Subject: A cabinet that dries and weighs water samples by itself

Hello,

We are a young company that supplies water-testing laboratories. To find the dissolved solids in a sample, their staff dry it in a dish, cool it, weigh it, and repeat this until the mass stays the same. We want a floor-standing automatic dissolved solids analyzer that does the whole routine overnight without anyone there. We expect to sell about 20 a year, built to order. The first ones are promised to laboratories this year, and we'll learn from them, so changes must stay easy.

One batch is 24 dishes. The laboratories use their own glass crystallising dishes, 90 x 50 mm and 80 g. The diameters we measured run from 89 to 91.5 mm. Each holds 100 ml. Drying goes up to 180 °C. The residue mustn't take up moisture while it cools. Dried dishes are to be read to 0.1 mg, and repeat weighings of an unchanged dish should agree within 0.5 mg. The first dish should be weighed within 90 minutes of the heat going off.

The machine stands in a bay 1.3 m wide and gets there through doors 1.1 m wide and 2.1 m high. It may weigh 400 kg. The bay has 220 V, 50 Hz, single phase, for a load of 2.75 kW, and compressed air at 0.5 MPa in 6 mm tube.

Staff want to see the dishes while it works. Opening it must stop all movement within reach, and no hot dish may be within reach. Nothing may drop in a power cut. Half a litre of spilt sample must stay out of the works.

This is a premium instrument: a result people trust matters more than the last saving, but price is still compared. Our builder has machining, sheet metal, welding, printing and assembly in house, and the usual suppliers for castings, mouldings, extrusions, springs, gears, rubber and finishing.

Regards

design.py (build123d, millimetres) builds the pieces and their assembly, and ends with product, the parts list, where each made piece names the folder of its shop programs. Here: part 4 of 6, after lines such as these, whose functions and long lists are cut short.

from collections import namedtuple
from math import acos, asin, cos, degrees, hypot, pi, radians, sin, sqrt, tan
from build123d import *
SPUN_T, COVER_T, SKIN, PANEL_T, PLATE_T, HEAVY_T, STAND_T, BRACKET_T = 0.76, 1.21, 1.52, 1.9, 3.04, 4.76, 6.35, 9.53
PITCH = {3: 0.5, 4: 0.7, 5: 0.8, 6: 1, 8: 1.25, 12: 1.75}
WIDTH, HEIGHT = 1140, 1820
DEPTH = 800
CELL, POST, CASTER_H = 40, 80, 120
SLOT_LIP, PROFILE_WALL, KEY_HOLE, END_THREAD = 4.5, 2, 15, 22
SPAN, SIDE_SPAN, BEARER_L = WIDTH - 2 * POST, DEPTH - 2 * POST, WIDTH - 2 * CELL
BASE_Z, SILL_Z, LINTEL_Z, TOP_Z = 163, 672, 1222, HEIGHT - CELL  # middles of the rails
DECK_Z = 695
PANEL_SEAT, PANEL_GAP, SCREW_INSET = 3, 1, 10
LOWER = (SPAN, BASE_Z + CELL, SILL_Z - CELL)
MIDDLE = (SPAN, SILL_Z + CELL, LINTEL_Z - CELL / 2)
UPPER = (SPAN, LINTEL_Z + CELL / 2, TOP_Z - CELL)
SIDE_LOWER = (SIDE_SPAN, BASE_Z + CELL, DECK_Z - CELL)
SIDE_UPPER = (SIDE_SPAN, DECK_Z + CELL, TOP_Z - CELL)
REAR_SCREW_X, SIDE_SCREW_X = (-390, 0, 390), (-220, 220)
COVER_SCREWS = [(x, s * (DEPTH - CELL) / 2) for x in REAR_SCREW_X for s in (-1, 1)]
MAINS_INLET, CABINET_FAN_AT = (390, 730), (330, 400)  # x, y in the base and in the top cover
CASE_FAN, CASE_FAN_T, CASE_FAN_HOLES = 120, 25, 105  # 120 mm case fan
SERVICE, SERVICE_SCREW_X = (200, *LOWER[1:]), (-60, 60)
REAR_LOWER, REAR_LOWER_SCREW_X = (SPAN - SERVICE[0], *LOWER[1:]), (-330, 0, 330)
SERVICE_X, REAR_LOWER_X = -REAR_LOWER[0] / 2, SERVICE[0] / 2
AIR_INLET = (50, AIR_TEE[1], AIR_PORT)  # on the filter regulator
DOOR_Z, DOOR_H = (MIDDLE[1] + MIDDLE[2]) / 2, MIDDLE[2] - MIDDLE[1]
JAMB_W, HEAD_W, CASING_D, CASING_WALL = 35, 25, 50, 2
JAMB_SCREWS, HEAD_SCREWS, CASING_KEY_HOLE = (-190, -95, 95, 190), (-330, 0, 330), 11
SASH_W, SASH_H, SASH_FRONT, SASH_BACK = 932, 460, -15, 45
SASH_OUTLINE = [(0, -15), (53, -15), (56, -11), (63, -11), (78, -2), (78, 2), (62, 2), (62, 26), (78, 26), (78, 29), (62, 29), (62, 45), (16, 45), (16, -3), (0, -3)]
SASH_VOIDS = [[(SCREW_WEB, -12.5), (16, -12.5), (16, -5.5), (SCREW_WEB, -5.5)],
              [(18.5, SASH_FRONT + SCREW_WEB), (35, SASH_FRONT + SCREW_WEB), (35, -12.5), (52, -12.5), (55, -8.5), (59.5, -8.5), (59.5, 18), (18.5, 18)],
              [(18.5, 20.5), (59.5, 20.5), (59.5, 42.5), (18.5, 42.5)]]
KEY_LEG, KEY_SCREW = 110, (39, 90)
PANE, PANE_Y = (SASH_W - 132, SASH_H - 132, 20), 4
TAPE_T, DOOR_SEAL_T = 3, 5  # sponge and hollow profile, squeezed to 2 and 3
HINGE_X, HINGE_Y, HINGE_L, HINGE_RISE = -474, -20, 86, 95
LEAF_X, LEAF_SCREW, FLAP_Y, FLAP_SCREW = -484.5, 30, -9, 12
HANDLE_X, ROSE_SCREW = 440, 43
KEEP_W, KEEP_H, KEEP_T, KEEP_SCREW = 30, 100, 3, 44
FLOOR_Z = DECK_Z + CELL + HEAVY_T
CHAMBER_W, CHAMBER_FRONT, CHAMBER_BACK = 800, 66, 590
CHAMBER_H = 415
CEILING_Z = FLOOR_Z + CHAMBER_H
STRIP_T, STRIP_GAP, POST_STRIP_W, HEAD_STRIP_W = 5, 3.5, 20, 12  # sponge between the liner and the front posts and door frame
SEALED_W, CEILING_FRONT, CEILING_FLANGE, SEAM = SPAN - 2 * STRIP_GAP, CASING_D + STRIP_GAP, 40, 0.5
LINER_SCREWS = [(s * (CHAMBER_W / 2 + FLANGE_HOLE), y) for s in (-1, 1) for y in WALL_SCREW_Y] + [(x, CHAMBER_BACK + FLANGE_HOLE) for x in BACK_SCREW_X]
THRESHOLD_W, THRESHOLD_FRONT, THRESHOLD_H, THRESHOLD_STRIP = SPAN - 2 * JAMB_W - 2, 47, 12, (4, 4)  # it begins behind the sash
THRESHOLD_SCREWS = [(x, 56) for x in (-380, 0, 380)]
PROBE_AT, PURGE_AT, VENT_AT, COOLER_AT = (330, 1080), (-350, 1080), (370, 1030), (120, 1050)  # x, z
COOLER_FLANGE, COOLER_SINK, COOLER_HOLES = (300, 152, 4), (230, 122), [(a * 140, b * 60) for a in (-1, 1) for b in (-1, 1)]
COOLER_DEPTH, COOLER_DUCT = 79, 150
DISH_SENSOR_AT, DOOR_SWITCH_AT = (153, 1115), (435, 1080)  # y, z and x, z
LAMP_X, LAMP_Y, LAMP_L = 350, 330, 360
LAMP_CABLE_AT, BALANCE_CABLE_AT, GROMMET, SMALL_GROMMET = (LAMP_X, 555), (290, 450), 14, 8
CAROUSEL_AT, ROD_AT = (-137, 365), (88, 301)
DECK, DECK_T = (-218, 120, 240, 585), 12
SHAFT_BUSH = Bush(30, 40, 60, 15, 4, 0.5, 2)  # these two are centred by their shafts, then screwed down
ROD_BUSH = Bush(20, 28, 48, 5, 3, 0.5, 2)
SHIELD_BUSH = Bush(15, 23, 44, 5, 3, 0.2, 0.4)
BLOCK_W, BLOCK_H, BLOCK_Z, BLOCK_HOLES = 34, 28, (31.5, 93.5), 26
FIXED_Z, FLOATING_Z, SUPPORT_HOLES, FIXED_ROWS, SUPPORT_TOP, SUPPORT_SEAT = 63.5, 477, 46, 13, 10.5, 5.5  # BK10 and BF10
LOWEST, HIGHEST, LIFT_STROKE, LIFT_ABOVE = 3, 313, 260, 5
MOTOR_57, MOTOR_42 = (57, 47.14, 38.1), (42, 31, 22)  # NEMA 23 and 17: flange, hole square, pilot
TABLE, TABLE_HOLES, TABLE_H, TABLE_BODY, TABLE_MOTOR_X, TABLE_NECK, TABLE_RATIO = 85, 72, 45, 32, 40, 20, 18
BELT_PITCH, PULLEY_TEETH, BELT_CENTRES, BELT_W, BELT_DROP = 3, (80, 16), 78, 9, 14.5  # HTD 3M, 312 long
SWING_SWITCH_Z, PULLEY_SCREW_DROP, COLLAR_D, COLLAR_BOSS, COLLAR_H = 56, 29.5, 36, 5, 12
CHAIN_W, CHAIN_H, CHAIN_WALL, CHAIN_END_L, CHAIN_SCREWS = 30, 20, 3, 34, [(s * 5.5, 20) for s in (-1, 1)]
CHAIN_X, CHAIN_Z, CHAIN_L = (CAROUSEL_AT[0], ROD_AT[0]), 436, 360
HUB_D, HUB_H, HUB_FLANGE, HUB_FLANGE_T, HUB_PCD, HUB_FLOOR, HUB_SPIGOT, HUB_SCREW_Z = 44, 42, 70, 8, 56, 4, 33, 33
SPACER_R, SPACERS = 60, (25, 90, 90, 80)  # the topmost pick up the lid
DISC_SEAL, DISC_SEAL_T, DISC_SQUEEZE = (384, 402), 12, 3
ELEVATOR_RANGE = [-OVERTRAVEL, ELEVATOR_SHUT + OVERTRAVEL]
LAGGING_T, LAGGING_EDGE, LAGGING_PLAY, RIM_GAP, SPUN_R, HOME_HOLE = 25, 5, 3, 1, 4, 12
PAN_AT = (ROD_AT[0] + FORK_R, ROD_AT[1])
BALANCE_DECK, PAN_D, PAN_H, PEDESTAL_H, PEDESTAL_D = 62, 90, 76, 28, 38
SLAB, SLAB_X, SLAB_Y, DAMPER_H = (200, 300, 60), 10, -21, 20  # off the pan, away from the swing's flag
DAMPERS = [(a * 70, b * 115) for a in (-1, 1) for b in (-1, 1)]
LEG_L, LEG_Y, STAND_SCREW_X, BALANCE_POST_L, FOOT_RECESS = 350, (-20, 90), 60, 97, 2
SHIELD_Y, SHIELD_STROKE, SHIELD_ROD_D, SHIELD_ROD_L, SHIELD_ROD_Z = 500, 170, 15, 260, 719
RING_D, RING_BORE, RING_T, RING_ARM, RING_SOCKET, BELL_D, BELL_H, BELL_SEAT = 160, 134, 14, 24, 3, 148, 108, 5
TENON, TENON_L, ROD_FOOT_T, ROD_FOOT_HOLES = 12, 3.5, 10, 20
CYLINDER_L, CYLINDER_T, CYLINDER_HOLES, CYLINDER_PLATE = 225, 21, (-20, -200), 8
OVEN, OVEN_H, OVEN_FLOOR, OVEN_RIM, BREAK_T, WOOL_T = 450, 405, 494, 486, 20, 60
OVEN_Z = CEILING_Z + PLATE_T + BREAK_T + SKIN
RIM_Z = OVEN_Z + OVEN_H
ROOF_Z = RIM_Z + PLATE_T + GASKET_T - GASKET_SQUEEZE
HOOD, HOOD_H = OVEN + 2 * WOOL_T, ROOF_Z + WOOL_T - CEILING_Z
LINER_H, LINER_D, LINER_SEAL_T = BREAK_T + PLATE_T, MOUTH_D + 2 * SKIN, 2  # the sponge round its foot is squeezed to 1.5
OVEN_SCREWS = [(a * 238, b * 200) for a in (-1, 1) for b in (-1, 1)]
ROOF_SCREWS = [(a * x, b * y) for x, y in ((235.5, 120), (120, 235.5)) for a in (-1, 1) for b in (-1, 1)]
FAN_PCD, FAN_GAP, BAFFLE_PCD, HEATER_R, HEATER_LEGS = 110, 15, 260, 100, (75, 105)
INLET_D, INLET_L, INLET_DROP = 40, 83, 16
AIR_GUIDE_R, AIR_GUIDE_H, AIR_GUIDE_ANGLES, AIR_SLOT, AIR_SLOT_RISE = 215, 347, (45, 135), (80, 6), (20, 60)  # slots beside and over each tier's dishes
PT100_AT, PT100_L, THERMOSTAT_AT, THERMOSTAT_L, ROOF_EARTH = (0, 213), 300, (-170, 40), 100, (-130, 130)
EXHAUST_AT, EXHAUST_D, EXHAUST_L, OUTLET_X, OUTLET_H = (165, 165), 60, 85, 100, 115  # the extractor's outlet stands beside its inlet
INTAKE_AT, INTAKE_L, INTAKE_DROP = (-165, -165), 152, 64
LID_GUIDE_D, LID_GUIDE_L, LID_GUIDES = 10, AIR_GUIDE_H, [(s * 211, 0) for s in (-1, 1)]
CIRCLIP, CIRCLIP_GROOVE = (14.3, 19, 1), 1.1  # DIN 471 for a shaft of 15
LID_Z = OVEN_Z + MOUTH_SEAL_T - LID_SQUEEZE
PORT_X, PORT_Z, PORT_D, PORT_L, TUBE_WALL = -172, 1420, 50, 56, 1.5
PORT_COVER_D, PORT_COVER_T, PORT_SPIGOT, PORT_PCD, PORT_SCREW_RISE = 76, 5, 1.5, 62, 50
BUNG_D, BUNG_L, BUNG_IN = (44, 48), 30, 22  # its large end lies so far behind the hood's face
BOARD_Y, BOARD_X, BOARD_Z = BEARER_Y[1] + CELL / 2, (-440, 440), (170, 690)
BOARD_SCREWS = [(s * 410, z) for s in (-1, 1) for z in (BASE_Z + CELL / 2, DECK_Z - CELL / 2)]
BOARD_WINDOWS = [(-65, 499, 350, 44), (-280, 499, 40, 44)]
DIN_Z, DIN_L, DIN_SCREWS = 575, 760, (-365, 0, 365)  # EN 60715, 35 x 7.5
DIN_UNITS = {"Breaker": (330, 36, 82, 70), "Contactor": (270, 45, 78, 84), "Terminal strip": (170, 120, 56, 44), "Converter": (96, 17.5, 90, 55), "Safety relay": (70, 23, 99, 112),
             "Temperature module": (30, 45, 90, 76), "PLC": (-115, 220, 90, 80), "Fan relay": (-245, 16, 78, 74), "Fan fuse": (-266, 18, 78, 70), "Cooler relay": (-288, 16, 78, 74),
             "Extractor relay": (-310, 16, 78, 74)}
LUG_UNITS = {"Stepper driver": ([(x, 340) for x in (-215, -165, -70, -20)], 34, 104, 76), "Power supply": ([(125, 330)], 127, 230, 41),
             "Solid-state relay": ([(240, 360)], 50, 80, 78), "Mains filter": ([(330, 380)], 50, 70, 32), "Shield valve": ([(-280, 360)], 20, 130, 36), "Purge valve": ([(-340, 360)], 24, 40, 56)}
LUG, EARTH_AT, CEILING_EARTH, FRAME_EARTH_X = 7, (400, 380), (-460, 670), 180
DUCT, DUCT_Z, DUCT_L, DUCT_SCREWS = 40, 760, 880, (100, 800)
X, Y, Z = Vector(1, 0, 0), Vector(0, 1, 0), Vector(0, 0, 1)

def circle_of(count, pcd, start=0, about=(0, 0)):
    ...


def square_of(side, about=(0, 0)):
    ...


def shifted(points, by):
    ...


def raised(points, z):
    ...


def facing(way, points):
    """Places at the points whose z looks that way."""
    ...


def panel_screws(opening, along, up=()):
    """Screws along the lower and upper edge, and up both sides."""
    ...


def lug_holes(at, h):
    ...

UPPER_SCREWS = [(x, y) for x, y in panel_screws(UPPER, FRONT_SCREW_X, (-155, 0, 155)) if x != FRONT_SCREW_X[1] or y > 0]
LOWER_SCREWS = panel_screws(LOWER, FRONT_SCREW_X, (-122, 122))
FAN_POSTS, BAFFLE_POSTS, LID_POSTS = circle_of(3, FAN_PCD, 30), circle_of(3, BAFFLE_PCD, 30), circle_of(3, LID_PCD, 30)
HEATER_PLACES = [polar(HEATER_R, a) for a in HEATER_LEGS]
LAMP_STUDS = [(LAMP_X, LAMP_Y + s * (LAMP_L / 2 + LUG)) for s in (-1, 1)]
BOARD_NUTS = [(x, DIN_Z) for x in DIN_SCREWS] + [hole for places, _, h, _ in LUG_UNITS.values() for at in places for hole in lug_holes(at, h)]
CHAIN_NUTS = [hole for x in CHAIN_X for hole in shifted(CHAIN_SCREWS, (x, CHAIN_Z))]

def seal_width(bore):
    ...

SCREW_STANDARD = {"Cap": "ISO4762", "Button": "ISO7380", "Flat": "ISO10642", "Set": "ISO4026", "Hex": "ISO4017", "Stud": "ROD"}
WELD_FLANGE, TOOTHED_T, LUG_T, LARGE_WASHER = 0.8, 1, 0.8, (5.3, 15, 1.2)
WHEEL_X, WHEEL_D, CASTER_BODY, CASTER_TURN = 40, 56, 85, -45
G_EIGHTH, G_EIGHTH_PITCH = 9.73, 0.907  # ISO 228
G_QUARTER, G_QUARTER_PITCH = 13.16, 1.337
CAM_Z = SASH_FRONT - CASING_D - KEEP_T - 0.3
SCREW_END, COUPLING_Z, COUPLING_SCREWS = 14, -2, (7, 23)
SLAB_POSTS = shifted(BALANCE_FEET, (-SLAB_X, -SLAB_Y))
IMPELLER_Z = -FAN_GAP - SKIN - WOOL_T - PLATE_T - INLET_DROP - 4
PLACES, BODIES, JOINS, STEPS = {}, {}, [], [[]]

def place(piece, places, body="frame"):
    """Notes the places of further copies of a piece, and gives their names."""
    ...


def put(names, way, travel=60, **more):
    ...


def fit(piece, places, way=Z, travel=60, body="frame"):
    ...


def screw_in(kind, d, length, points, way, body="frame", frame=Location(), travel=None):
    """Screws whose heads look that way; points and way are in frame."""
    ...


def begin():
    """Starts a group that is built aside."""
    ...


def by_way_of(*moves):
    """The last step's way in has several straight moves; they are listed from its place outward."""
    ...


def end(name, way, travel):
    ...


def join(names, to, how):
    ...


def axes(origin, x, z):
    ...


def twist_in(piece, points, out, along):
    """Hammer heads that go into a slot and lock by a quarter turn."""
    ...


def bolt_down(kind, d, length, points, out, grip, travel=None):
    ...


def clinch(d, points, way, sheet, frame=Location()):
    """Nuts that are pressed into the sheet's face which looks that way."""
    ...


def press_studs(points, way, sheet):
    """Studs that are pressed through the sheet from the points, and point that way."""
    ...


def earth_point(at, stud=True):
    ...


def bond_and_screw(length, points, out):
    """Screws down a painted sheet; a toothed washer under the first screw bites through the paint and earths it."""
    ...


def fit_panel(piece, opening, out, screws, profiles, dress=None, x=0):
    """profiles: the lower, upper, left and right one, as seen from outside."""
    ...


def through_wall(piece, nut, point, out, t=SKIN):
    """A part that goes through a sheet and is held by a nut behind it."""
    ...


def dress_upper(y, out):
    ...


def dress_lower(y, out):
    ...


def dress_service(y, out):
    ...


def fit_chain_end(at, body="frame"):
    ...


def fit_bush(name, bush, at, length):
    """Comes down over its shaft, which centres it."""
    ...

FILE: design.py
def build_weighing_station(slab):
    feet = [slab * Pos(*p) for p in SLAB_POSTS]
    fit("Stud screw M8x25", [foot * Pos(0, 0, 13) for foot in feet], Z, 130)
    posts = fit("Balance post", feet, Z, 130)
    balance = Pos(*PAN_AT, slab.position.Z + BALANCE_POST_L - FOOT_RECESS)
    put([name for part in ("Balance", "Balance display", "Pan") for name in place(part, [balance])], Z)
    JOINS.extend(["Balance-1", post, "rests"] for post in posts)
    join(fit("Pedestal", [balance * Pos(0, 0, PAN_H)]), "Pan-1", "rests")
    fit_bush("Shield", SHIELD_BUSH, Pos(PAN_AT[0], SHIELD_Y, FLOOR_Z), 12)
    ring = Pos(*PAN_AT, SHIELD_ROD_Z + SHIELD_ROD_L - RING_SOCKET)
    begin()
    fit("Shield ring", [ring], body="shield")
    join(fit("Bell", [ring * Pos(0, 0, RING_T - BELL_SEAT + BELL_H) * Rot(180, 0, 0)], body="shield"), "Shield ring-1", "glue")  # silicone
    end("shield", Z, 60)
    screw_in("Button", 6, 20, [(0, SHIELD_Y - PAN_AT[1], RING_T)], Z, "shield", ring)

def build_walls(posts):
    """Sponge strips cover the slots of the front posts and line the door frame's head; the walls' and the ceiling's edges squeeze them."""
    level = FLOOR_Z + CHAMBER_H / 2
    for s, post in zip((-1, 1), posts):
        join(fit("Post strip", [axes((s * SPAN / 2, CASING_D + POST_STRIP_W / 2, level + CEILING_FLANGE / 2), Y, -s * X)], -s * X, 10), post, "glue")
    join(fit("Head strip", [axes((0, CASING_D, CEILING_Z + CEILING_FLANGE - 2 - HEAD_STRIP_W / 2), X, Y)], Y, 30), "Head-2", "glue")
    for name, s in (("Left wall", -1), ("Right wall", 1)):
        begin()
        wall, = fit(name, [axes((s * CHAMBER_W / 2, 0, level), Y, s * X)])
        if s < 0:
            through_wall("Dish sensor", "Lock nut M12", (-CHAMBER_W / 2, *DISH_SENSOR_AT), X)
        else:
            through_wall("Door switch", "Lock nut M12", (DOOR_SWITCH_AT[0], CHAMBER_FRONT, DOOR_SWITCH_AT[1]), -Y)
            join(fit("Reflector", facing(-X, [(CHAMBER_W / 2, *DISH_SENSOR_AT)]), -X), wall, "glue")
        end(name.lower(), Z, 1200)
        by_way_of(6 * Y, 1200 * Z)
    begin()
    wall, = fit("Back wall", [axes((0, CHAMBER_BACK, level), X, Y)])
    press_studs([(x, CHAMBER_BACK, z) for x, z in shifted(COOLER_HOLES, COOLER_AT)], Y, wall)
    for name, (x, z) in (("Humidity probe", PROBE_AT), ("Purge union", PURGE_AT)):
        through_wall(name, "Lock nut M12", (x, CHAMBER_BACK, z), -Y)
    fit("Diffuser", PLACES["Purge union"], -Y, 20)
    through_wall("Purge vent", "Gland nut", (VENT_AT[0], CHAMBER_BACK + SKIN, VENT_AT[1]), Y)
    end("back wall", Y, 60)
    for out, screws in ((-X, LINER_SCREWS[:2]), (X, LINER_SCREWS[2:4]), (Y, LINER_SCREWS[4:])):
        screw_in("Button", 5, 8, raised(screws, FLOOR_Z + SKIN), Z)
        by_way_of(20 * Z, 250 * out)


def weld_box(name, inside, z, nuts=()):
    """Two corner walls, TIG welded at their free edges; nuts: the sizes and places of those clinched into the front one."""
    def wall(side, turn):
        return fit(f"{name} {side} wall", [Pos(*CAROUSEL_AT, z) * Rot(0, 0, turn) * axes((0, -inside / 2 - SKIN, 0), -X, Y)])[0]
    front = wall("front", 0)
    for d, points in nuts:
        clinch(d, points, Y, front)
    rear = wall("rear", 180)
    join([front], rear, "weld")
    return [front, rear]


def build_oven_box():
    """Welded, then fitted out and lagged."""
    floor = Pos(*CAROUSEL_AT, OVEN_Z)
    begin()
    walls = weld_box("Oven", OVEN, OVEN_Z)
    begin()
    sheet, = fit("Oven floor", [floor * Pos(0, 0, -SKIN)])
    clinch(5, raised(OVEN_SCREWS, 0), Z, sheet, floor)
    press_studs(raised(shifted(LID_GUIDES, CAROUSEL_AT), OVEN_Z - SKIN), Z, sheet)
    join(fit("Mouth liner", [floor * Pos(0, 0, -SKIN - LINER_H)], -Z), sheet, "weld")
    end("oven floor", -Z, 60)
    join(walls, sheet, "weld")
    guides = fit("Air guide", [floor * Rot(0, 0, angle) * axes((AIR_GUIDE_R, 0, 0), Y, X) for angle in AIR_GUIDE_ANGLES], Z, OVEN_H)
    join(guides, sheet, "weld")
    join(guides, walls[1], "weld")
    begin()
    rim, = fit("Oven rim", [floor * Pos(0, 0, OVEN_H)])
    clinch(5, raised(ROOF_SCREWS, OVEN_H), -Z, rim, floor)
    end("oven rim", Z, 60)
    join(walls, rim, "weld")
    join(fit("Port tube", facing(-Y, [(PORT_X, CAROUSEL_AT[1] - OVEN / 2 - SKIN, PORT_Z)]), -Y), walls[0], "weld")
    join(fit("Mouth seal", [floor], Z, OVEN_H + 10), sheet, "glue")  # with silicone
    for k, p in enumerate(LID_GUIDES):
        begin()
        guide, = fit("Lid guide", [floor * Pos(*p)])
        join(fit("Seat pin", [floor * Pos(*p, LID_GUIDE_L)], Z, 10), guide, "press")
        end(f"lid guide {k + 1}", Z, OVEN_H + 10)
    for turn in (0, 90, 180, 270):
        at = floor * Rot(0, 0, turn)
        fit("Wool board" if turn else "Front wool board", [at], -at.y_axis.direction, 80)
    end("oven box", Z, HOOD_H + 20)


def build_lid():
    lid = Pos(*CAROUSEL_AT, LID_Z)
    begin()
    fit("Lid", [lid], body="lid")
    for p in LID_GUIDES:
        bush, = fit("Lid bush", [lid * Pos(*p)], Z, 15, "lid")
        join(fit("Circlip", [lid * Pos(*p, -CIRCLIP_GROOVE)], -Z, 10, "lid"), bush, "snap")
    fit(f"Standoff {LAGGING_T}", [lid * Pos(*p) * Rot(180, 0, 0) for p in LID_POSTS], -Z, body="lid")
    fit("Lock nut M6", [lid * Pos(*p, PLATE_T) for p in LID_POSTS], Z, 15, "lid")
    fit("Lid pad", [lid], -Z, body="lid")
    fit("Lid skin", [lid], -Z, body="lid")
    screw_in("Button", 6, 12, raised(LID_POSTS, -LAGGING_T - SPUN_T), -Z, "lid", lid)
    end("lid", Z, HOOD_H + 20)


def build_roof():
    """Heater, fan and baffle on the roof: built at the bench, and lifted out as one for service."""
    roof = Pos(*CAROUSEL_AT, ROOF_Z)
    hood = roof * Pos(0, 0, PLATE_T + WOOL_T + SKIN)
    fan = hood * Pos(0, 0, FAN_GAP)
    fit("Roof gasket", [Pos(*CAROUSEL_AT, RIM_Z + PLATE_T)], Z, 100)
    begin()
    sheet, = fit("Oven roof", [roof])
    clinch(6, raised(FAN_POSTS + [PT100_AT, THERMOSTAT_AT], 0), -Z, sheet, roof)
    clinch(6, raised(BAFFLE_POSTS, PLATE_T), Z, sheet, roof)
    press_studs([(roof * Pos(*ROOF_EARTH)).position], Z, sheet)
    join(fit("Exhaust tube", [roof * Pos(*EXHAUST_AT, PLATE_T)]) + fit("Inlet tube", [roof * Pos(0, 0, -INLET_DROP)]), sheet, "weld")
    join(fit("Intake tube", [roof * Pos(*INTAKE_AT, -INTAKE_DROP)], Z, 80), sheet, "weld")
    fit("Heater", [roof], -Z, 100)
    fit("Thin nut M10", [roof * Pos(*p, PLATE_T) for p in HEATER_PLACES], Z, 100)
    earth_point(roof * Pos(*ROOF_EARTH, PLATE_T))
    fit(f"Standoff {WOOL_T}", [roof * Pos(*p, PLATE_T) for p in FAN_POSTS])
    fit(f"Standoff {WOOL_T}", [roof * Pos(*p) * Rot(180, 0, 0) for p in BAFFLE_POSTS], -Z, 30)
    fit("Thermostat", [roof * Pos(*THERMOSTAT_AT, PLATE_T)], Z, THERMOSTAT_L + 20)
    fit("Wool slab", [roof * Pos(0, 0, PLATE_T)], Z, 260)
    fit("Hood top", [hood * Pos(0, 0, -SKIN)], Z, 200)
    fit(f"Standoff {FAN_GAP}", [hood * Pos(*p) for p in FAN_POSTS])
    join(fit("Intake valve", [roof * Pos(*INTAKE_AT, INTAKE_L - INTAKE_DROP)]), "Intake tube-1", "clamp")
    put(place("Fan motor", [fan]) + place("Fan rotor", [fan], "fan"), Z, 130)
    screw_in("Button", 6, 12, raised(FAN_POSTS, 2), Z, frame=fan)
    fit("Impeller", [fan * Pos(0, 0, IMPELLER_Z)], -Z, 60, "fan")
    fit("Lock nut M6", [fan * Pos(0, 0, IMPELLER_Z) * Rot(180, 0, 0)], -Z, 30, "fan")
    fit("Baffle", [roof * Pos(0, 0, -WOOL_T - SKIN)], -Z, 60)
    screw_in("Button", 6, 12, raised(BAFFLE_POSTS, -WOOL_T - SKIN), -Z, frame=roof)
    end("roof", Z, 200)
    screw_in("Button", 5, 12, raised(ROOF_SCREWS, PLATE_T), Z, frame=roof, travel=WOOL_T + 20)
    fit("Pt100", [roof * Pos(*PT100_AT, PLATE_T)], Z, PT100_L + WOOL_T + 10)
    extractor = roof * Pos(*EXHAUST_AT, PLATE_T + EXHAUST_L)
    join(fit("Extractor", [extractor]), "Exhaust tube-1", "clamp")
    join(fit("Exhaust valve", [extractor * Pos(OUTLET_X, 0, OUTLET_H)]), "Extractor-1", "clamp")


def build_oven():
    """Built up on the ceiling and let down onto the walls."""
    top, bolts = CEILING_Z + PLATE_T, shifted(OVEN_SCREWS, CAROUSEL_AT)
    port = axes((PORT_X, CAROUSEL_AT[1] - HOOD / 2 - SKIN, PORT_Z), X, -Y)
    begin()
    ceiling, = fit("Ceiling", [Pos(0, 0, CEILING_Z)])
    press_studs(raised(LINER_SCREWS + LAMP_STUDS, top), -Z, ceiling)
    press_studs([(*CEILING_EARTH, CEILING_Z)], Z, ceiling)
    begin()
    nuts = [(d, [(port * Pos(*p, -SKIN)).position for p in points]) for d, points in ((3, circle_of(4, PORT_PCD)), (5, [(0, PORT_SCREW_RISE)]))]
    walls = weld_box("Hood", HOOD, top, nuts)
    end("hood", Z, 60)
    join(walls, ceiling, "weld")  # in short stitches
    fit("Heat break", [Pos(*CAROUSEL_AT, top)], Z, HOOD_H + 20)
    fit("Oven spacer", [Pos(*p, top) for p in bolts], Z, BREAK_T + 10)
    build_oven_box()
    fit("Large washer M5", facing(-Z, raised(bolts, CEILING_Z)), -Z, 10)
    screw_in("Button", 5, 30, raised(bolts, CEILING_Z - LARGE_WASHER[2]), -Z)
    build_lid()
    build_roof()
    join(fit("Port seal", [port * Pos(0, 0, -BUNG_IN)], -Y), "Port tube-1", "press")
    fit("Port cover", [port], -Y)
    screw_in("Button", 3, 10, raised(circle_of(4, PORT_PCD), PORT_COVER_T), Z, frame=port)
    screw_in("Button", 5, 8, [(0, PORT_SCREW_RISE, 0)], Z, frame=port)  # takes a clip for the thermometers' leads
    join(fit("Liner seal", [Pos(*CAROUSEL_AT, CEILING_Z)], -Z), "Mouth liner-1", "glue")  # with silicone
    join(fit("Disc seal", [Pos(*CAROUSEL_AT, CEILING_Z - DISC_SEAL_T)], -Z), ceiling, "glue")  # with silicone
    fit("Lamp", [Pos(LAMP_X, LAMP_Y, CEILING_Z) * Rot(180, 0, 0)], -Z)
    fit("Nut M5", facing(-Z, raised(LAMP_STUDS, CEILING_Z - 2)), -Z, 20)
    earth_point(Pos(*CEILING_EARTH, top))
    join(fit("Ceiling grommet", [Pos(*LAMP_CABLE_AT, top)]), ceiling, "snap")
    end("oven", Z, 750)
    for studs, out in ((LINER_SCREWS[:2], -X), (LINER_SCREWS[2:4], X), (LINER_SCREWS[4:], Y)):
        fit("Nut M5", facing(-Z, raised(studs, CEILING_Z - SKIN)), -Z)
        by_way_of(-15 * Z, 250 * out)


def fit_cooler():
    cooler = axes((COOLER_AT[0], CHAMBER_BACK + SKIN, COOLER_AT[1]), X, Y)
    fit("Cooler", [cooler], Y, 300)
    fit("Nut M5", [cooler * Pos(*p, COOLER_FLANGE[2]) for p in COOLER_HOLES], Y, 300)
    duct = cooler * Pos(0, 0, COOLER_DEPTH)
    fit("Cooler duct", [duct], Y, 150)
    screw_in("Button", 4, 10, raised(square_of(CASE_FAN_HOLES), COVER_T), Z, frame=duct, travel=150)


def build_electrics():
    face = BOARD_Y + PANEL_T

    def at(x, z):
        return axes((x, face, z), -X, Y)
    nuts = [(x, BOARD_Y, z) for x, z in BOARD_SCREWS]
    twist_in("Slot nut M6", nuts, Y, X)
    begin()
    plate, = fit("Electrical plate", [axes((0, face, 0), X, -Y)])
    clinch(4, [(x, BOARD_Y, z) for x, z in BOARD_NUTS], -Y, plate)
    clinch(4, [(x, face, z) for x, z in CHAIN_NUTS], Y, plate)
    for x in CHAIN_X:
        fit_chain_end(axes((x, BOARD_Y, CHAIN_Z), X, -Y))
    press_studs([(EARTH_AT[0], BOARD_Y, EARTH_AT[1])], Y, plate)
    for name, window in zip(("Long edge guard", "Short edge guard"), BOARD_WINDOWS):
        join(fit(name, [at(*window[:2])], Y, 10), plate, "snap")
    rail, = fit("DIN rail", [at(0, DIN_Z)], Y)
    screw_in("Button", 4, 6, [(x, face + 1, DIN_Z) for x in DIN_SCREWS], Y)
    for name, (x, *_) in list(DIN_UNITS.items())[::-1]:
        join(fit(name, [at(x, DIN_Z)], X, DIN_L), rail, "clamp")
    for name, (places, w, h, depth) in LUG_UNITS.items():
        fit(name, [at(*p) for p in places], Y)
        screw_in("Button", 4, 8, [(x, face + 2, z) for p in places for x, z in lug_holes(p, h)], Y)
    earth_point(at(*EARTH_AT))
    end("electrics", Z, 1700)
    by_way_of((CHAIN_H + 5) * Y, 1700 * Z)
    bolt_down("Button", 6, 12, nuts, Y, PANEL_T)
    by_way_of(150 * Y, 100 * Z)
    frame_earth = (FRAME_EARTH_X, DEPTH - CELL / 2, BASE_Z + CELL)
    twist_in("Slot nut M5", [frame_earth], Z, X)
    earth_point(axes(frame_earth, -X, Z), stud=False)
    for s in (-1, 1):
        nuts = [(s * SPAN / 2, DEPTH - POST + CELL / 2, DUCT_Z + z) for z in DUCT_SCREWS]
        twist_in("Slot nut M5", nuts, -s * X, Z)
        fit("Duct", [axes((*nuts[0][:2], DUCT_Z), -s * X, Z)], -s * X, 20)
        bolt_down("Button", 5, 12, nuts, -s * X, 2)


def build_door():
    centre = Vector(0, 0, DOOR_Z)

    def edge(inward, reach):
        """A member's place: x points into the opening, y to the rear."""
        return axes(centre - inward * reach, inward, inward.cross(Y))
    for name, inward, reach, screws in (("Hinge jamb", X, SPAN / 2, JAMB_SCREWS), ("Lock jamb", -X, SPAN / 2, JAMB_SCREWS), ("Head", Z, DOOR_H / 2, HEAD_SCREWS), ("Head", -Z, DOOR_H / 2, HEAD_SCREWS)):
        at = edge(inward, reach)
        nuts = [(at * Pos(0, CELL / 2, z)).position for z in screws]
        twist_in("Slot nut M5", nuts, inward, inward.cross(Y))
        casing, = fit(name, [at], -Y)
        bolt_down("Button", 5, 12, nuts, inward, CASING_WALL, 50)
        join(fit("Blind grommet", facing(inward, [nut + inward * (HEAD_W if name == "Head" else JAMB_W) for nut in nuts]), inward, 10), casing, "snap")
    keep = axes((SPAN / 2 - JAMB_W + KEEP_W / 2, CASING_D, DOOR_Z), X, Y)
    fit("Keep", [keep], Y)
    screw_in("Button", 3, 8, [(0, s * KEEP_SCREW, KEEP_T) for s in (-1, 1)], Z, frame=keep)
    begin()
    threshold, = fit("Threshold", [Pos(0, 0, FLOOR_Z)])
    join(fit("Threshold strip", [Pos(0, THRESHOLD_FRONT + THRESHOLD_STRIP[0] / 2, FLOOR_Z - THRESHOLD_STRIP[1])], -Z), threshold, "glue")
    end("threshold", Z, 60)
    screw_in("Button", 4, 6, raised(THRESHOLD_SCREWS, FLOOR_Z + SKIN), Z)

    def upright(y):
        return axes(centre + Y * y, X, -Y)
    begin()
    pane, = fit("Pane", [upright(PANE_Y + PANE[2])], body="door")
    tapes = fit("Glazing tape", [upright(PANE_Y)], -Y, body="door") + fit("Glazing tape", [upright(PANE_Y + PANE[2] + TAPE_T)], Y, body="door")
    join(tapes, pane, "glue")
    rails = [fit("Sash rail", [edge(way, SASH_H / 2)], -way, body="door")[0] for way in (Z, -Z)]
    JOINS.extend([tape, rails[0], "glue"] for tape in tapes)
    for name, inward in (("Hinge stile", X), ("Lock stile", -X)):
        corners = [axes(centre - inward * SASH_W / 2 - up * SASH_H / 2, *((inward, up) if inward.cross(Y) == up else (up, inward))) for up in (Z, -Z)]
        begin()
        fit(name, [edge(inward, SASH_W / 2)], body="door")
        for corner, way in zip(corners, (-Z, Z)):
            fit("Corner key", [corner], way, KEY_LEG + 10, "door")
        end(name.lower(), -inward, KEY_LEG + 10)
        for corner in corners:
            screw_in("Button", 5, 12, [(a, SASH_BACK, b) for a, b in (KEY_SCREW, KEY_SCREW[::-1])], Y, "door", corner)
    join(fit("Door seal", [upright(SASH_OUTLINE[-1][1] + DOOR_SEAL_T)], Y, 80, "door"), rails[0], "glue")
    handle = axes((HANDLE_X, SASH_FRONT, DOOR_Z), X, -Y)
    put(place("Rose", [handle], "door") + place("Lever", [handle], "handle"), -Y, 90)
    screw_in("Button", 5, 16, [(0, s * ROSE_SCREW, 6) for s in (-1, 1)], Z, "door", handle)
    hinges = [Pos(HINGE_X, HINGE_Y, DOOR_Z + s * HINGE_RISE) for s in (-1, 1)]
    for hinge in hinges:
        put(place("Hinge leaf", [hinge]) + place("Hinge flap", [hinge], "door"), -X)
        screw_in("Flat", 4, 10, [(-SASH_W / 2 - HINGE_X - 3, FLAP_Y - HINGE_Y, s * FLAP_SCREW) for s in (-1, 1)], -X, "door", hinge)
    end("door", -Y, 120)
    for hinge in hinges:
        screw_in("Flat", 4, 10, [(LEAF_X - HINGE_X, -HINGE_Y - 3, s * LEAF_SCREW) for s in (-1, 1)], -Y, frame=hinge)
    cam = handle * Pos(0, 0, CAM_Z - HEAVY_T)
    fit("Cam", [cam], Y, 10, "handle")
    fit("Cam washer", [cam * Pos(0, 0, -1)], Y, 10, "handle")
    screw_in("Button", 4, 10, [(0, 0, -1)], -Z, "handle", cam)


def build_covers(across, along):
    for name, z, out in (("Base cover", BASE_Z - CELL, -Z), ("Top cover", HEIGHT, Z)):
        nuts = raised(shifted(COVER_SCREWS, (0, DEPTH / 2)), z)
        twist_in("Slot nut M5", nuts, out, X)
        begin()
        fit(name, [Pos(0, DEPTH / 2, z - COVER_T * (out.Z < 0))], out)
        if out.Z < 0:
            fit("Mains gland", facing(out, [(*MAINS_INLET, z - COVER_T)]), out)
            fit("Gland nut", [Pos(*MAINS_INLET, z)])
        else:
            fit("Cabinet fan", [Pos(*CABINET_FAN_AT, z)], -out)
            screw_in("Button", 4, 10, raised(square_of(CASE_FAN_HOLES, CABINET_FAN_AT), z + COVER_T), out)
        end(name.lower(), out, 40)
        bond_and_screw(12, [Vector(p) + out * COVER_T for p in nuts], out)
    for x in (-(WIDTH - POST) / 2, (WIDTH - POST) / 2):
        for y in (POST / 2, DEPTH - POST / 2):
            caster = [Pos(x, y) * Rot(0, 0, CASTER_TURN)]
            put([name for part in ("Caster head", "Caster body", "Caster wheel", "Caster pad") for name in place(part, caster)], -Z, 30)
    fit_panel("Upper panel", UPPER, -Y, UPPER_SCREWS, across(True, LINTEL_Z, TOP_Z), dress_upper)
    fit_panel("Lower panel", LOWER, -Y, LOWER_SCREWS, across(True, BASE_Z, SILL_Z), dress_lower)
    fit_panel("Service plate", SERVICE, Y, panel_screws(SERVICE, SERVICE_SCREW_X), across(False, BASE_Z, SILL_Z), dress_service, SERVICE_X)
    fit_panel("Rear lower panel", REAR_LOWER, Y, panel_screws(REAR_LOWER, REAR_LOWER_SCREW_X), across(False, BASE_Z, SILL_Z), x=REAR_LOWER_X)
    strip = fit("Duct strip", [axes((COOLER_AT[0], DEPTH - PANEL_SEAT, COOLER_AT[1]), X, -Y)], Y, 20)
    join(strip, "Cooler duct-1", "glue")
    for name, opening, rails in (("Rear middle panel", MIDDLE, (SILL_Z, LINTEL_Z)), ("Rear upper panel", UPPER, (LINTEL_Z, TOP_Z))):
        fit_panel(name, opening, Y, panel_screws(opening, REAR_SCREW_X), across(False, *rails))
    for s in (-1, 1):
        fit_panel("Side lower panel", SIDE_LOWER, s * X, panel_screws(SIDE_LOWER, SIDE_SCREW_X), along(s, BASE_Z, DECK_Z))
        fit_panel("Side upper panel", SIDE_UPPER, s * X, panel_screws(SIDE_UPPER, SIDE_SCREW_X, (0,)), along(s, DECK_Z, TOP_Z))
    fit("Mains plug", [Pos(MAINS_INLET[0], DEPTH + 150, 0)], Y)


def copies(name, piece):
    return [location * piece for location in PLACES[name]]


# Made pieces by material and finish
ANODISED, STAINLESS, GREY, DARK = "#c4c2c2 anodised aluminium", "stainless steel", "#b4b2b4 paint", "#3c3d45 paint"
MADE = {
    ("aluminium 6063-T6", ANODISED): ["Left post", "Right post", "Rail", "Lintel", "Side rail", "Bearer rail", "Bearer", "Stand leg"],
    ("aluminium 6063-T6", DARK): ["Hinge jamb", "Lock jamb", "Head", "Sash rail", "Hinge stile", "Lock stile"],
    ("steel DC01", GREY): ["Upper panel", "Lower panel", "Rear lower panel", "Rear middle panel", "Rear upper panel", "Side lower panel", "Side upper panel", "Top cover", "Base cover",
                           "Service plate"],
    ("mild steel S235", GREY): ["Stand base", "Stand top"],
    ("galvanised steel DX51D", "zinc steel"): ["Electrical plate", "Cooler duct"],
    ("acrylic", "clear"): ["Window"],
    ("stainless steel 304", STAINLESS): ["Floor", "Left wall", "Right wall", "Back wall", "Ceiling", "Cam", "Sensor bracket", "Carousel shaft", "Fork rod", "Shield rod", "Disc", "Tier", "Lid", "Fork",
                                         "Shaft seal cap", "Rod seal cap", "Shield seal cap", "Oven front wall", "Oven rear wall", "Oven floor", "Oven roof", "Port tube", "Exhaust tube", "Baffle",
                                         "Hood front wall", "Hood rear wall", "Hood top", "Oven rim", "Mouth liner", "Inlet tube", "Air guide", "Lid skin", "Lid guide", "Threshold", "Swing flag",
                                         "Disc skin", "Intake tube", "Switch dog"],
    ("stainless steel 303", STAINLESS): ["Shaft hub", "Collar", "Sleeve"],
    ("aluminium 6061-T6", ANODISED): ["Mechanism plate", "Column", "Hanger", "Motor plate", "Upright", "Nut bracket", "Table shelf", "Swing shelf", "Cartridge", "Fork hub", "Pedestal", "Shield ring",
                                      "Rod foot", "Cylinder mount", "Balance post", "Post collar", "Chain carrier"],
    ("PTFE", "#77756f plastic"): ["Shaft bush", "Rod bush", "Shield bush", "Lid bush"],
    ("phenolic laminate", "black plastic"): ["Port cover"],
    ("acetal (POM)", "white plastic"): ["Keep"],
    ("silicone", "#a5482f rubber"): ["Roof gasket"],
}


def thread(d, start, end, male=False, pitch=None):
    return {"male": male, "d": d, "pitch": pitch or PITCH[d], "from": list(start), "to": list(end)}


def tapped(points, d, depth, way=Z):
    return [thread(d, p, Vector(p) - way * depth) for p in points]


def made_pieces():
    pieces = {name: {"folder": name.lower().replace(" ", "_"), "material": material, "finish": finish} for (material, finish), names in MADE.items() for name in names}
    pieces["Balance post"]["threads"] = tapped([(0, 0, 0)], 8, 16, -Z)
    return pieces


def bought(name, finish, material, grams=None, threads=None):
    return {"bought": name, "finish": finish, "material": material, **({"grams": grams} if grams else {}), **({"threads": threads} if threads else {})}

def bought_parts():
    origin, black, steel, alloy = (0, 0, 0), "black plastic", "steel", "aluminium"
    caster, table, screw, guide = "levelling caster, M12 stem, 500 kg", f"hollow rotary table gearbox 85 mm, {TABLE_RATIO}:1, crossed roller bearing", "ball screw SFU1204 x 470 with nut", "linear guide HGR15 x 460 with two HGH15CA blocks"
    lift, turn, swing = ("closed-loop stepper motor NEMA 23, 1.2 N m, 3 A, 1000-line encoder, 24 V power-off brake", "closed-loop stepper motor NEMA 23, 1.2 N m, 3 A, 1000-line encoder",
                         "closed-loop stepper motor NEMA 17, 0.5 N m, 1.7 A, 1000-line encoder")
    cylinder, balance, fan = "twin-rod air cylinder 16 x 170 with throttles and two reed switches", "analytical balance 220 g x 0.1 mg, RS-232, 12 V", "oven fan motor, shaded pole, 220 V 30 W, long shaft"
    home = "photoelectric sensor with red lamp, 5 to 25 mm, background suppressed, 24 V PNP"
    computer, touch, isolator = "panel computer 15 inch, 24 V 30 W", "touch panel 7 inch, 24 V 5 W", "rotary isolator operator, 22 mm"
    barrel, pilot = [thread(12, origin, (0, 0, -20), True, 1)], [thread(22, origin, (0, 0, -16), True, 1)]
    probe = [thread(6, origin, (0, 0, -8), True)]
    parts = {
        "Slot nut M5": bought("hammer nut M5, slot 8", "zinc steel", steel, threads=tapped([(0, 0, -1.5)], 5, 8.5)),
        "Slot nut M6": bought("hammer nut M6, slot 8", "zinc steel", steel, threads=tapped([(0, 0, -1.5)], 6, 8.5)),
        "Slot nut M8": bought("slot nut M8, slot 8", "zinc steel", steel, threads=tapped([(0, 0, -SLOT_LIP)], 8, 5.5)),
        "Panel block": bought("quarter-turn panel clip M5, slot 8", "zinc", "zinc", 25, tapped([(0, PANEL_SEAT - CELL / 2, SCREW_INSET)], 5, 12, -Y)),
        "Corner bracket": bought("die-cast corner bracket 40 x 40 x 28", "aluminium", alloy),
        "Caster head": bought(caster, "blackened steel", steel, 260, [thread(12, (0, 0, CASTER_H), (0, 0, CASTER_H + 18), True)]),
        "Caster body": bought(caster, "#dcd8c8 paint", alloy, 520),
        "Caster wheel": bought(caster, black, "PA6", 130),
        "Caster pad": bought(caster, black, "PA6", 140),
        "Slab": bought("granite slab 300 x 200 x 60 with M8 inserts", "#55565a paint", "granite", 9900, tapped(raised(DAMPERS, 0), 8, 18, -Z) + tapped(raised(SLAB_POSTS, SLAB[2]), 8, 14)),
        "Damper": bought("vibration mount 30 x 20, M8 male and female", "black rubber", steel, 45, [thread(8, (0, 0, DAMPER_H), (0, 0, DAMPER_H + 14), True), thread(8, origin, (0, 0, 11))]),
        "Shield cylinder": bought(cylinder, "aluminium", alloy, 520),
        "Shield piston": bought(cylinder, "chrome", steel, 230, tapped([(s * ROD_FOOT_HOLES, 0, SHIELD_STROKE + 1 + CYLINDER_PLATE) for s in (-1, 1)], 4, CYLINDER_PLATE)),
        "Guide rail": bought(guide, "steel", steel, 660),
        "Guide block": bought(guide, "steel", steel, 180, tapped([(BLOCK_H, y, z) for y, z in square_of(BLOCK_HOLES)], 4, 6.5, X)),
        "Limit switch": bought("slot photoelectric switch, 5 mm slot, 24 V PNP, dark off", black, "PBT", 8),
        "Chain end": bought(f"end bracket with tie comb, of an energy chain 15 x 24 inside, R60, {CHAIN_L} long", black, "PA6"),
        "Swing switch": bought("inductive proximity switch, flat, senses 4 mm over its top, 24 V PNP", black, "PBT", 15),
        "Stop": bought("urethane-sleeved stop pin M6", "#d08a20 plastic", steel, 12, [thread(6, origin, (0, 0, -7), True)]),
        "Ball screw": bought(screw, "steel", steel, 370, [thread(10, (0, 0, FIXED_Z - 28), (0, 0, FIXED_Z - 16), True, 1)]),
        "Ball nut": bought(screw, "steel", steel, 130),
        "Fixed support": bought("bearing support unit BK10", "blackened steel", steel, 340),
        "Fixed bearing": bought("bearing support unit BK10", "steel", steel, 45),
        "Bearing nut": bought("bearing lock nut M10 x 1 with locking screw", "blackened steel", steel, threads=[thread(10, origin, (0, 0, 8), pitch=1)]),
        "Floating support": bought("bearing support unit BF10", "blackened steel", steel, 280),
        "Floating bearing": bought("bearing support unit BF10", "steel", steel, 6),
        "Coupling": bought("beam coupling 25 x 30, 8 to 8", "aluminium", alloy, 32, tapped([(12.5, 0, z) for z in COUPLING_SCREWS], 4, 8.5, X)),
        "Lift motor": bought(lift, "black paint", steel, 1050), "Lift rotor": bought(lift, "steel", steel, 260),
        "Carousel motor": bought(turn, "black paint", steel, 700), "Carousel rotor": bought(turn, "steel", steel, 260),
        "Swing motor": bought(swing, "black paint", steel, 340, tapped(raised(square_of(MOTOR_42[1]), 0), 3, 5)), "Swing rotor": bought(swing, "steel", steel, 110),
        "Table housing": bought(table, "aluminium", alloy, 650, tapped(raised(square_of(MOTOR_57[1], (TABLE_MOTOR_X, 0)), -TABLE_NECK), 4, 9, -Z)),
        "Table output": bought(table, "steel", steel, 720, tapped(raised(circle_of(4, HUB_PCD, 45), TABLE_H), 5, 10)),
        "Table pinion": bought(table, "steel", steel, 30),
        "Bearing outer ring": {"bought": "BEARING 6004"}, "Bearing inner ring": {"bought": "BEARING 6004"},
        "Rod pulley": bought("timing pulley HTD 3M, 80 teeth, bore 20", "aluminium", alloy, threads=tapped([(18, 0, BELT_DROP - PULLEY_SCREW_DROP)], 5, 8, X)),
        "Motor pulley": bought("timing pulley HTD 3M, 16 teeth, bore 5", "aluminium", alloy, threads=tapped([(9.5, 0, 5)], 3, 7, X)),
        "Belt": bought("timing belt HTD 312-3M-9", "black rubber", "rubber"),
        "Home sensor": bought(home, black, "PBT", 12, tapped([(0, 0, z) for z in (33, 44)], 3, 8, Y)), "Home sensor lamp": bought(home, "#ff3a24 plastic", "PC"),
        "Dish": bought("crystallising dish 90 x 50, borosilicate", "clear", "glass", 80),
        "Bell": bought("glass bell 148 x 108, borosilicate", "clear", "glass"),
        "Balance": bought(balance, "#efe9d8 plastic", "ABS", 4300), "Balance display": bought(balance, "#f6f8f4 plastic", "glass", 30), "Pan": bought(balance, STAINLESS, "stainless steel", 110),
        "Pane": bought("toughened double glazing 800 x 328, 4-12-4", "clear", "glass", 5500),
        "Glazing tape": bought("glazing tape 12 x 3, foam", "black rubber", "foam"),
        # Door, mouth and disc seals are hollow, and drawn solid
        "Door seal": bought("hollow silicone D-profile 9 x 5, 40 Shore A, 0.03 N/mm", "black rubber", "silicone", 45),
        "Mouth seal": bought("hollow silicone D-profile 8 x 7, 40 Shore A, 0.03 N/mm, 250 C", "#a5482f rubber", "silicone", 35),
        "Disc seal": bought("hollow silicone D-profile 9 x 12, 40 Shore A, 0.03 N/mm, 250 C", "#a5482f rubber", "silicone", 55),
        "Liner seal": bought("soft silicone sponge strip 3 x 2, 250 C", "#a5482f rubber", "silicone", 3),
        "Threshold strip": bought("soft silicone sponge strip 4 x 4", "black rubber", "silicone", 5),
        **{f"{name} strip": bought(f"soft silicone sponge strip {w} x {STRIP_T}, self-adhesive", "black rubber", "silicone", grams)
           for name, w, grams in (("Post", POST_STRIP_W, 12), ("Head", HEAD_STRIP_W, 15), ("Duct", HEAD_STRIP_W, 9))},
        "Post boot": bought("thin bellows boot 24 to 34 x 38, silicone, 30 Shore A", "#d9d6cf rubber", "silicone"),
        "Blind grommet": bought(f"blind grommet for a hole of {CASING_KEY_HOLE} in {CASING_WALL} mm", "black rubber", "rubber EPDM"),
        "Port seal": bought("soft silicone sponge bung 44 to 48 x 30 with knob, 250 C", "#a5482f rubber", "silicone", 20),
        **{name: bought("microporous silica board 25 mm in foil, 0.025 W/m K, cut to size", "#e8e4da paint", "microporous silica", grams) for name, grams in (("Lid pad", 700), ("Disc pad", 540))},
        "Circlip": {**bought("circlip DIN 471 15 x 1", STAINLESS, "stainless steel"), "flexible": True},
        "Pad": bought("push-in bumper 8 x 3 with barb, FKM", "black rubber", "rubber FKM"),
        "Corner key": bought("die-cast corner key for window profile 41 x 22", "aluminium", alloy, 190, tapped([(a, SASH_VOIDS[2][2][1], b) for a, b in (KEY_SCREW, KEY_SCREW[::-1])], 5, 12, Y)),
        "Rose": bought("casement handle, 7 mm spindle, with click stops", "#101012 paint", "zinc", 90),
        "Lever": bought("casement handle, 7 mm spindle, with click stops", "#101012 paint", "zinc", 210, tapped([(0, 0, CAM_Z - HEAVY_T + 0.3)], 4, 12, -Z)),
        "Hinge leaf": bought("casement hinge 86", "#17171a paint", alloy), "Hinge flap": bought("casement hinge 86", "#17171a paint", alloy),
        "Dish sensor": bought("retro-reflective sensor M12 for glass, 24 V PNP", "chrome", "brass", 25, barrel),
        "Reflector": bought("self-adhesive reflector 30 x 30", "#e9e9e9 plastic", "acrylic"),
        "Door switch": bought("inductive safety switch M12, 4 mm on all metals, two channels, 24 V", "chrome", "brass", 25, barrel),
        "Humidity probe": bought("humidity and temperature probe M12, 24 V, RS-485", STAINLESS, "stainless steel", 30, barrel),
        "Air union": bought("bulkhead push-in union, 6 mm tube", "chrome", "brass", 20, barrel),
        "Purge union": bought("bulkhead push-in union, 6 mm tube to G1/8 female", "chrome", "brass", 25, barrel + [thread(G_EIGHTH, (0, 0, 10), (0, 0, 2), pitch=G_EIGHTH_PITCH)]),
        "Diffuser": bought("sintered diffuser 20 x 45, G1/8", "white plastic", "HDPE", 8, [thread(G_EIGHTH, (0, 0, 10), (0, 0, 4), True, G_EIGHTH_PITCH)]),
        "Cooler": bought("thermoelectric air-to-air cooler with fans, 150 W, 24 V 7.9 A", "aluminium", alloy, 4300, tapped(raised(square_of(CASE_FAN_HOLES), COOLER_DEPTH), 4, 12)),
        "Cabinet fan": bought("axial fan 120 x 25, 24 V 4 W, 130 m3/h, M4 inserts", black, "PBT", 170, tapped(raised(square_of(CASE_FAN_HOLES), 0), 4, 12)),
        "Purge vent": bought("one-way vent M20 with silicone diaphragm, opens at 20 Pa", black, "PA6", threads=[thread(20, origin, (0, 0, -10), True, 1.5)]),
        "Lock nut M12": bought("lock nut M12 x 1", "chrome", "brass", threads=[thread(12, origin, (0, 0, 4), pitch=1)]),
        "Mains gland": bought("cable gland M20 with strain relief", black, "PA6", threads=[thread(20, origin, (0, 0, -10), True, 1.5)]),
        "Mains plug": bought("mains plug 250 V 16 A, earthed, moulded on its cord", black, "PVC", 60),
        "Gland nut": bought("gland lock nut M20", black, "PA6", threads=[thread(20, origin, (0, 0, 5), pitch=1.5)]),
        **{f"{name} grommet": bought(f"{kind} grommet for a hole of {d} in {t:.0f} mm", "black rubber", "rubber EPDM")
           for name, kind, d, t in (("Floor", "sleeved", GROMMET, HEAVY_T), ("Ceiling", "cable", GROMMET, PLATE_T), ("Plate", "sleeved", SMALL_GROMMET, DECK_T))},
        **{f"{name} edge guard": bought(f"grommet strip for 2 mm sheet, {2 * (w + h)} long", "black rubber", "rubber EPDM") for name, (_, _, w, h) in zip(("Long", "Short"), BOARD_WINDOWS)},
        "Heater": bought("ring heater 220 V 2000 W, three turns, Incoloy sheath", "#4a4643 paint", "stainless steel", 520, [thread(10, (*p, 0), (*p, 11), True, 1) for p in HEATER_PLACES]),
        "Pt100": bought(f"Pt100 probe 4 x {PT100_L}, M6", STAINLESS, "stainless steel", 50, probe),
        "Thermostat": bought("stem thermostat 220 C, manual reset, with thermal fuse, 16 A", STAINLESS, "stainless steel", 45, probe),
        "Exhaust valve": bought(f"non-return flap for {EXHAUST_D} mm tube, stainless, with clamp band", STAINLESS, "stainless steel", 160),
        "Intake valve": bought(f"sprung intake flap with filter mat for {EXHAUST_D} mm tube, stainless, with clamp band", STAINLESS, "stainless steel", 170),
        "Extractor": bought(f"flue fan for {EXHAUST_D} mm tube, gas to 250 C, 220 V 40 W, 70 m3/h at 100 Pa, with clamp band", "zinc steel", steel, 1300),
        "Heat break": bought(f"microporous silica board {BREAK_T} mm in foil, 0.025 W/m K, cut to size", "#e8e4da paint", "microporous silica", 800),
        "Oven spacer": bought(f"steatite spacer 5.3 x 10 x {BREAK_T}", "#ece6d4 paint", "ceramic", 3),
        **{name: bought("mineral wool board 60 mm, 100 kg/m3, cut to size", "#c9b98a felt", "mineral wool felt", grams) for name, grams in (("Wool board", 1280), ("Front wool board", 1270), ("Wool slab", 1900))},
        "Fan motor": bought(fan, "zinc steel", steel, 780), "Fan rotor": bought(fan, "steel", steel, 150, [thread(6, (0, 0, IMPELLER_Z - 8), (0, 0, IMPELLER_Z + 1), True)]),
        "Impeller": bought("oven fan impeller 150 with vented back plate, stainless", STAINLESS, "stainless steel", 140),
        "Lamp": bought("sealed LED bar 24 V 8 W, warm white", "#fff1d6 plastic", "PC", 160),
        "DIN rail": bought("DIN rail 35 x 7.5 x 760", "zinc steel", steel),
        "Breaker": bought("earth-leakage circuit breaker 2P C16 30 mA, DIN clip", "#e6e6e2 plastic", "PA6", 220),
        "Contactor": bought("contactor 4P 25 A, 24 V coil, DIN clip", "#55585c plastic", "PA6", 480),
        "Terminal strip": bought("terminal strip, 20 ways with earth and fuses, DIN clip", "#9a9c9e plastic", "PA6", 260),
        "Safety relay": bought("safety relay, two channels, 24 V, DIN clip", "#e3c11c plastic", "PA6", 200),
        "Temperature module": bought("PID temperature module for Pt100, 24 V, DIN clip", "#3f4347 plastic", "ABS", 160),
        "PLC": bought("PLC 24 V, 36 in, 24 out, four pulse outputs, Ethernet, DIN clip", "#3f4347 plastic", "ABS", 750),
        **{f"{name} relay": bought("relay 24 V coil, 250 V 8 A, in its socket, DIN clip", "#3b6fb0 plastic", "PA6", 65) for name in ("Fan", "Extractor")},
        "Fan fuse": bought("fuse holder 1P+N with fuse T 1 A 250 V, DIN clip", "#e6e6e2 plastic", "PA6", 70),
        "Cooler relay": bought("relay 24 V coil, 30 V DC 12 A, in its socket, DIN clip", "#3b6fb0 plastic", "PA6", 65),
        "Converter": bought("isolated DC/DC converter 24 V to 12 V 15 W, DIN clip", "#3f4347 plastic", "PC", 70),
        "Stepper driver": bought("closed-loop stepper driver 24 V 5 A with brake output and separate logic supply", "#22252a paint", alloy, 280),
        "Power supply": bought("power supply 220 V to 24 V 600 W", "aluminium", alloy, 1300),
        "Solid-state relay": bought("solid-state relay 25 A on heat sink", black, alloy, 330),
        "Mains filter": bought("mains filter 250 V 16 A", "zinc steel", steel, 260),
        "Filter regulator": bought("air filter regulator G1/4 with prefilter and 0.01 um coalescing element, 0.5 MPa, with gauge, automatic drain, lockable shut-off and exhaust", "#d5d5d0 paint", alloy, 420,
                                   [thread(G_QUARTER, AIR_INLET, (AIR_INLET[0] - 12, *AIR_INLET[1:]), pitch=G_QUARTER_PITCH)]),
        "Inlet fitting": bought("push-in fitting, G1/4 male to 6 mm tube", "chrome", "brass", 20, [thread(G_QUARTER, origin, (0, 0, -10), True, G_QUARTER_PITCH)]),
        "Drain bottle": bought("condensate bottle 150 ml, vented, in its clip holder", "white plastic", "HDPE", 50),
        "Air dryer": bought("membrane air dryer 25 l/min", "aluminium", alloy, 330),
        "Shield valve": bought("5/3 solenoid valve, closed centre, two coils 24 V 2.5 W", "aluminium", alloy, 180),
        "Purge valve": bought("2/2 solenoid valve, normally closed, 24 V 3 W", "aluminium", alloy, 110),
        "Flow meter": bought("flow meter 3 to 30 l/min with needle valve, set to 20", "clear", "acrylic", 120),
        "Earth lug": bought("ring lug M5 for 2.5 mm2, earth", "tin", "copper"), "Toothed washer": bought("serrated lock washer DIN 6798 A 5.3", STAINLESS, "stainless steel"),
        "Weld stud": bought("weld stud ISO 13918 PT M5 x 10", "copper", steel, threads=[thread(5, (0, 0, WELD_FLANGE), (0, 0, 10), True)]),
        # What is clinched into 304 is the hardened kind for stainless sheet; the M4 nuts sit in mild steel.
        "Clinch stud": bought("STUD M5x12", STAINLESS, "hardened stainless steel A286"), "Clinch nut M4": {"bought": "CLINCH M4", "finish": STAINLESS},
        **{f"Clinch nut M{d}": bought(f"CLINCH M{d}", STAINLESS, "hardened stainless steel A286") for d in (3, 5, 6)},
        "Duct": bought("wiring duct 40 x 38 x 900", "#8d9092 plastic", "PVC"),
        "Computer": bought(computer, "#1c1d20 plastic", "ABS", 3600), "Computer display": bought(computer, "#a9c8ec plastic", "glass", 300),
        "Touch panel": bought(touch, "#26262c plastic", "ABS", 620), "Touch panel display": bought(touch, "#dbe6f4 plastic", "glass", 60),
        "Screen clamp": bought("panel mounting clamp M4", "zinc steel", steel, threads=tapped([(6, 0, -4)], 4, 8, -Z)),
        "Start button": bought("push button 22 mm, green, 1 NO", "#0b6b46 plastic", "PC", 25, pilot),
        "Run lamp": bought("LED pilot lamp 22 mm, yellow, 24 V 0.4 W", "#f7d51c plastic", "PC", 20, pilot),
        "Heat lamp": bought("LED pilot lamp 22 mm, orange, 24 V 0.4 W", "#ff5a2a plastic", "PC", 20, pilot),
        "Stop button": bought("emergency stop button 22 mm, latching, 2 NC", "#b8302c plastic", "PC", 40, pilot),
        "Ring nut": bought("ring nut M22 x 1", black, "PA6", threads=[thread(22, origin, (0, 0, 6), pitch=1)]),
        "Isolator plate": bought(isolator, "#f0b90f plastic", "PC", 45, [thread(22, origin, (0, 0, -24), True, 1)]),
        "Isolator knob": bought(isolator, "#c4241c plastic", "PC", 25),
        "Isolator block": bought("isolator switch block 2P 25 A in a drip-proof housing", black, "PA6", 130, [thread(22, origin, (0, 0, -12), pitch=1)]),
        "Dowel 4x16": {"bought": "ISO2338 4x16"}, "Seat pin": bought("locating pin with tapered head 6 x 9, shank 4 m6 x 3, A2", STAINLESS, "stainless steel"),
        "Nut M3": {"bought": "ISO4032 M3"}, "Nut M5": {"bought": "ISO4032 M5", "finish": STAINLESS},
        "Thin nut M10": {"bought": "ISO4035 M10x1", "finish": STAINLESS},
        "Thin nut M6": {"bought": "ISO4035 M6", "finish": STAINLESS},
        "Lock nut M6": bought("all-metal lock nut ISO 7042 M6, A2", STAINLESS, "stainless steel", threads=[thread(6, origin, (0, 0, 6))]),
        "Washer M3": {"bought": "ISO7089 M3"}, "Cam washer": bought("large washer ISO 7093 4.3 x 12 x 1, A2", STAINLESS, "stainless steel"),
        "Large washer M5": bought("large washer ISO 7093 5.3 x 15 x 1.2, A2", STAINLESS, "stainless steel"),
    }
    for name, (bore, outside, *_) in (("Shaft", SHAFT_BUSH), ("Rod", ROD_BUSH), ("Shield", SHIELD_BUSH)):
        parts[f"{name} seal"] = bought(f"wiper lip seal {bore} x {outside} x {seal_width(bore)}, FKM", "black rubber", "rubber FKM")
    for length in {*SPACERS, WOOL_T, FAN_GAP}:
        parts[f"Standoff {length}"] = bought(f"hex standoff M6 x {length}, male and female, A2", STAINLESS, "stainless steel", threads=[thread(6, origin, (0, 0, -10), True), thread(6, (0, 0, length), (0, 0, length - 12))])
    for name in PLACES:
        kind, is_screw, size = name.partition(" screw M")
        if is_screw:
            parts[name] = {"bought": f"{SCREW_STANDARD[kind]} M{size}", "finish": STAINLESS}
    return parts


# ---------------------------------------------------------------- cables and hoses

CORD, LEAD, BROWN, SLEEVED, EARTH, HOSE = "black rubber", "grey plastic", "brown plastic", "white fibreglass", "#8fb020 plastic", "#3f8fd8 plastic"
BEND, CARRIAGES = 3.2, ("elevator", "lift")  # radius, in diameters
BOARD_FACE, LANE, WINDOW_Z = BOARD_Y + PANEL_T, 9, BOARD_WINDOWS[0][1]


def stretch(body, d, corners):
    """Points and directions along straight runs with rounded corners."""
    corners = [Vector(corner) for corner in corners]
    corners = corners[:1] + [b for a, b in zip(corners, corners[1:]) if a != b]
    ways = [(b - a).normalized() for a, b in zip(corners, corners[1:])]
    points = [(corners[0], ways[0])]
    for corner, before, after in zip(corners[1:], ways, ways[1:]):
        reach = BEND * d * tan(radians(before.get_angle(after)) / 2)
        points += [(corner - before * reach, before), (corner + after * reach, after)]
    return [[body, list(point), list(way)] for point, way in points + [(corners[-1], ways[-1])]]


def cable(d, finish, *corners):
    return {"d": d, "finish": finish, "through": stretch("frame", d, corners)}


def terminal(name, end, dx=0, row=1, copy=0):
    """On the upper (end 1) or lower (-1) face of a unit of the electrical plate."""
    if name in DIN_UNITS:
        (x, _, h, _), z = DIN_UNITS[name], DIN_Z
    else:
        (x, z), h = LUG_UNITS[name][0][copy], LUG_UNITS[name][2]
    return Vector(x + dx, BOARD_FACE + 20 * row, z + end * h / 2)


def at_x(point, x):
    return Vector(x, point.Y, point.Z)


def at_y(point, y):
    return Vector(point.X, y, point.Z)


def at_z(point, z):
    return Vector(point.X, point.Y, z)


def jumper(d, finish, start, end, z):
    return cable(d, finish, start, at_z(start, z), at_z(end, z), end)


def through_window(end, z, y):
    """From a terminal to the height z, and through the plate's window to y."""
    return end, at_z(end, z), Vector(end.X, y, z)


def through_duct(side, k, end, top):
    """From above the k-th lane of a duct down to a terminal."""
    lane = Vector(side * (SPAN / 2 - DUCT / 2 + (k % 3 - 1) * LANE - 2), DEPTH - POST + CELL / 2 + (k // 3 - 1) * LANE, top)
    low = DUCT_Z - 35 - k * LANE / 2
    return lane, at_z(lane, low), at_z(end, low), end


def on_copy(name, k, *point):
    return (PLACES[name][k] * Pos(*point)).position


def chain_ends(k, dx=0):
    """Where a cable goes into the elevator's (0) or the fork lift's (1) energy chain, and where it comes out on the carriage."""
    return [on_copy("Chain end", copy, 0, 0, CHAIN_H / 2) + dx * X for copy in (k, k + 2)]


def chain_loop(k, dx=0):
    fixed, moving = chain_ends(k, dx)
    r, lowest = (fixed.Y - moving.Y) / 2, moving.Z + (ELEVATOR_RANGE[0], LIFT_ABOVE - LIFT_STROKE)[k]
    z = (fixed.Z + lowest + pi * r - CHAIN_L) / 2
    return [["frame", list(point), list(way)] for point, way in ((at_z(fixed, z), -Z), (at_z(fixed - r * Y, z - r), -Y), (at_z(moving, z), Z))]
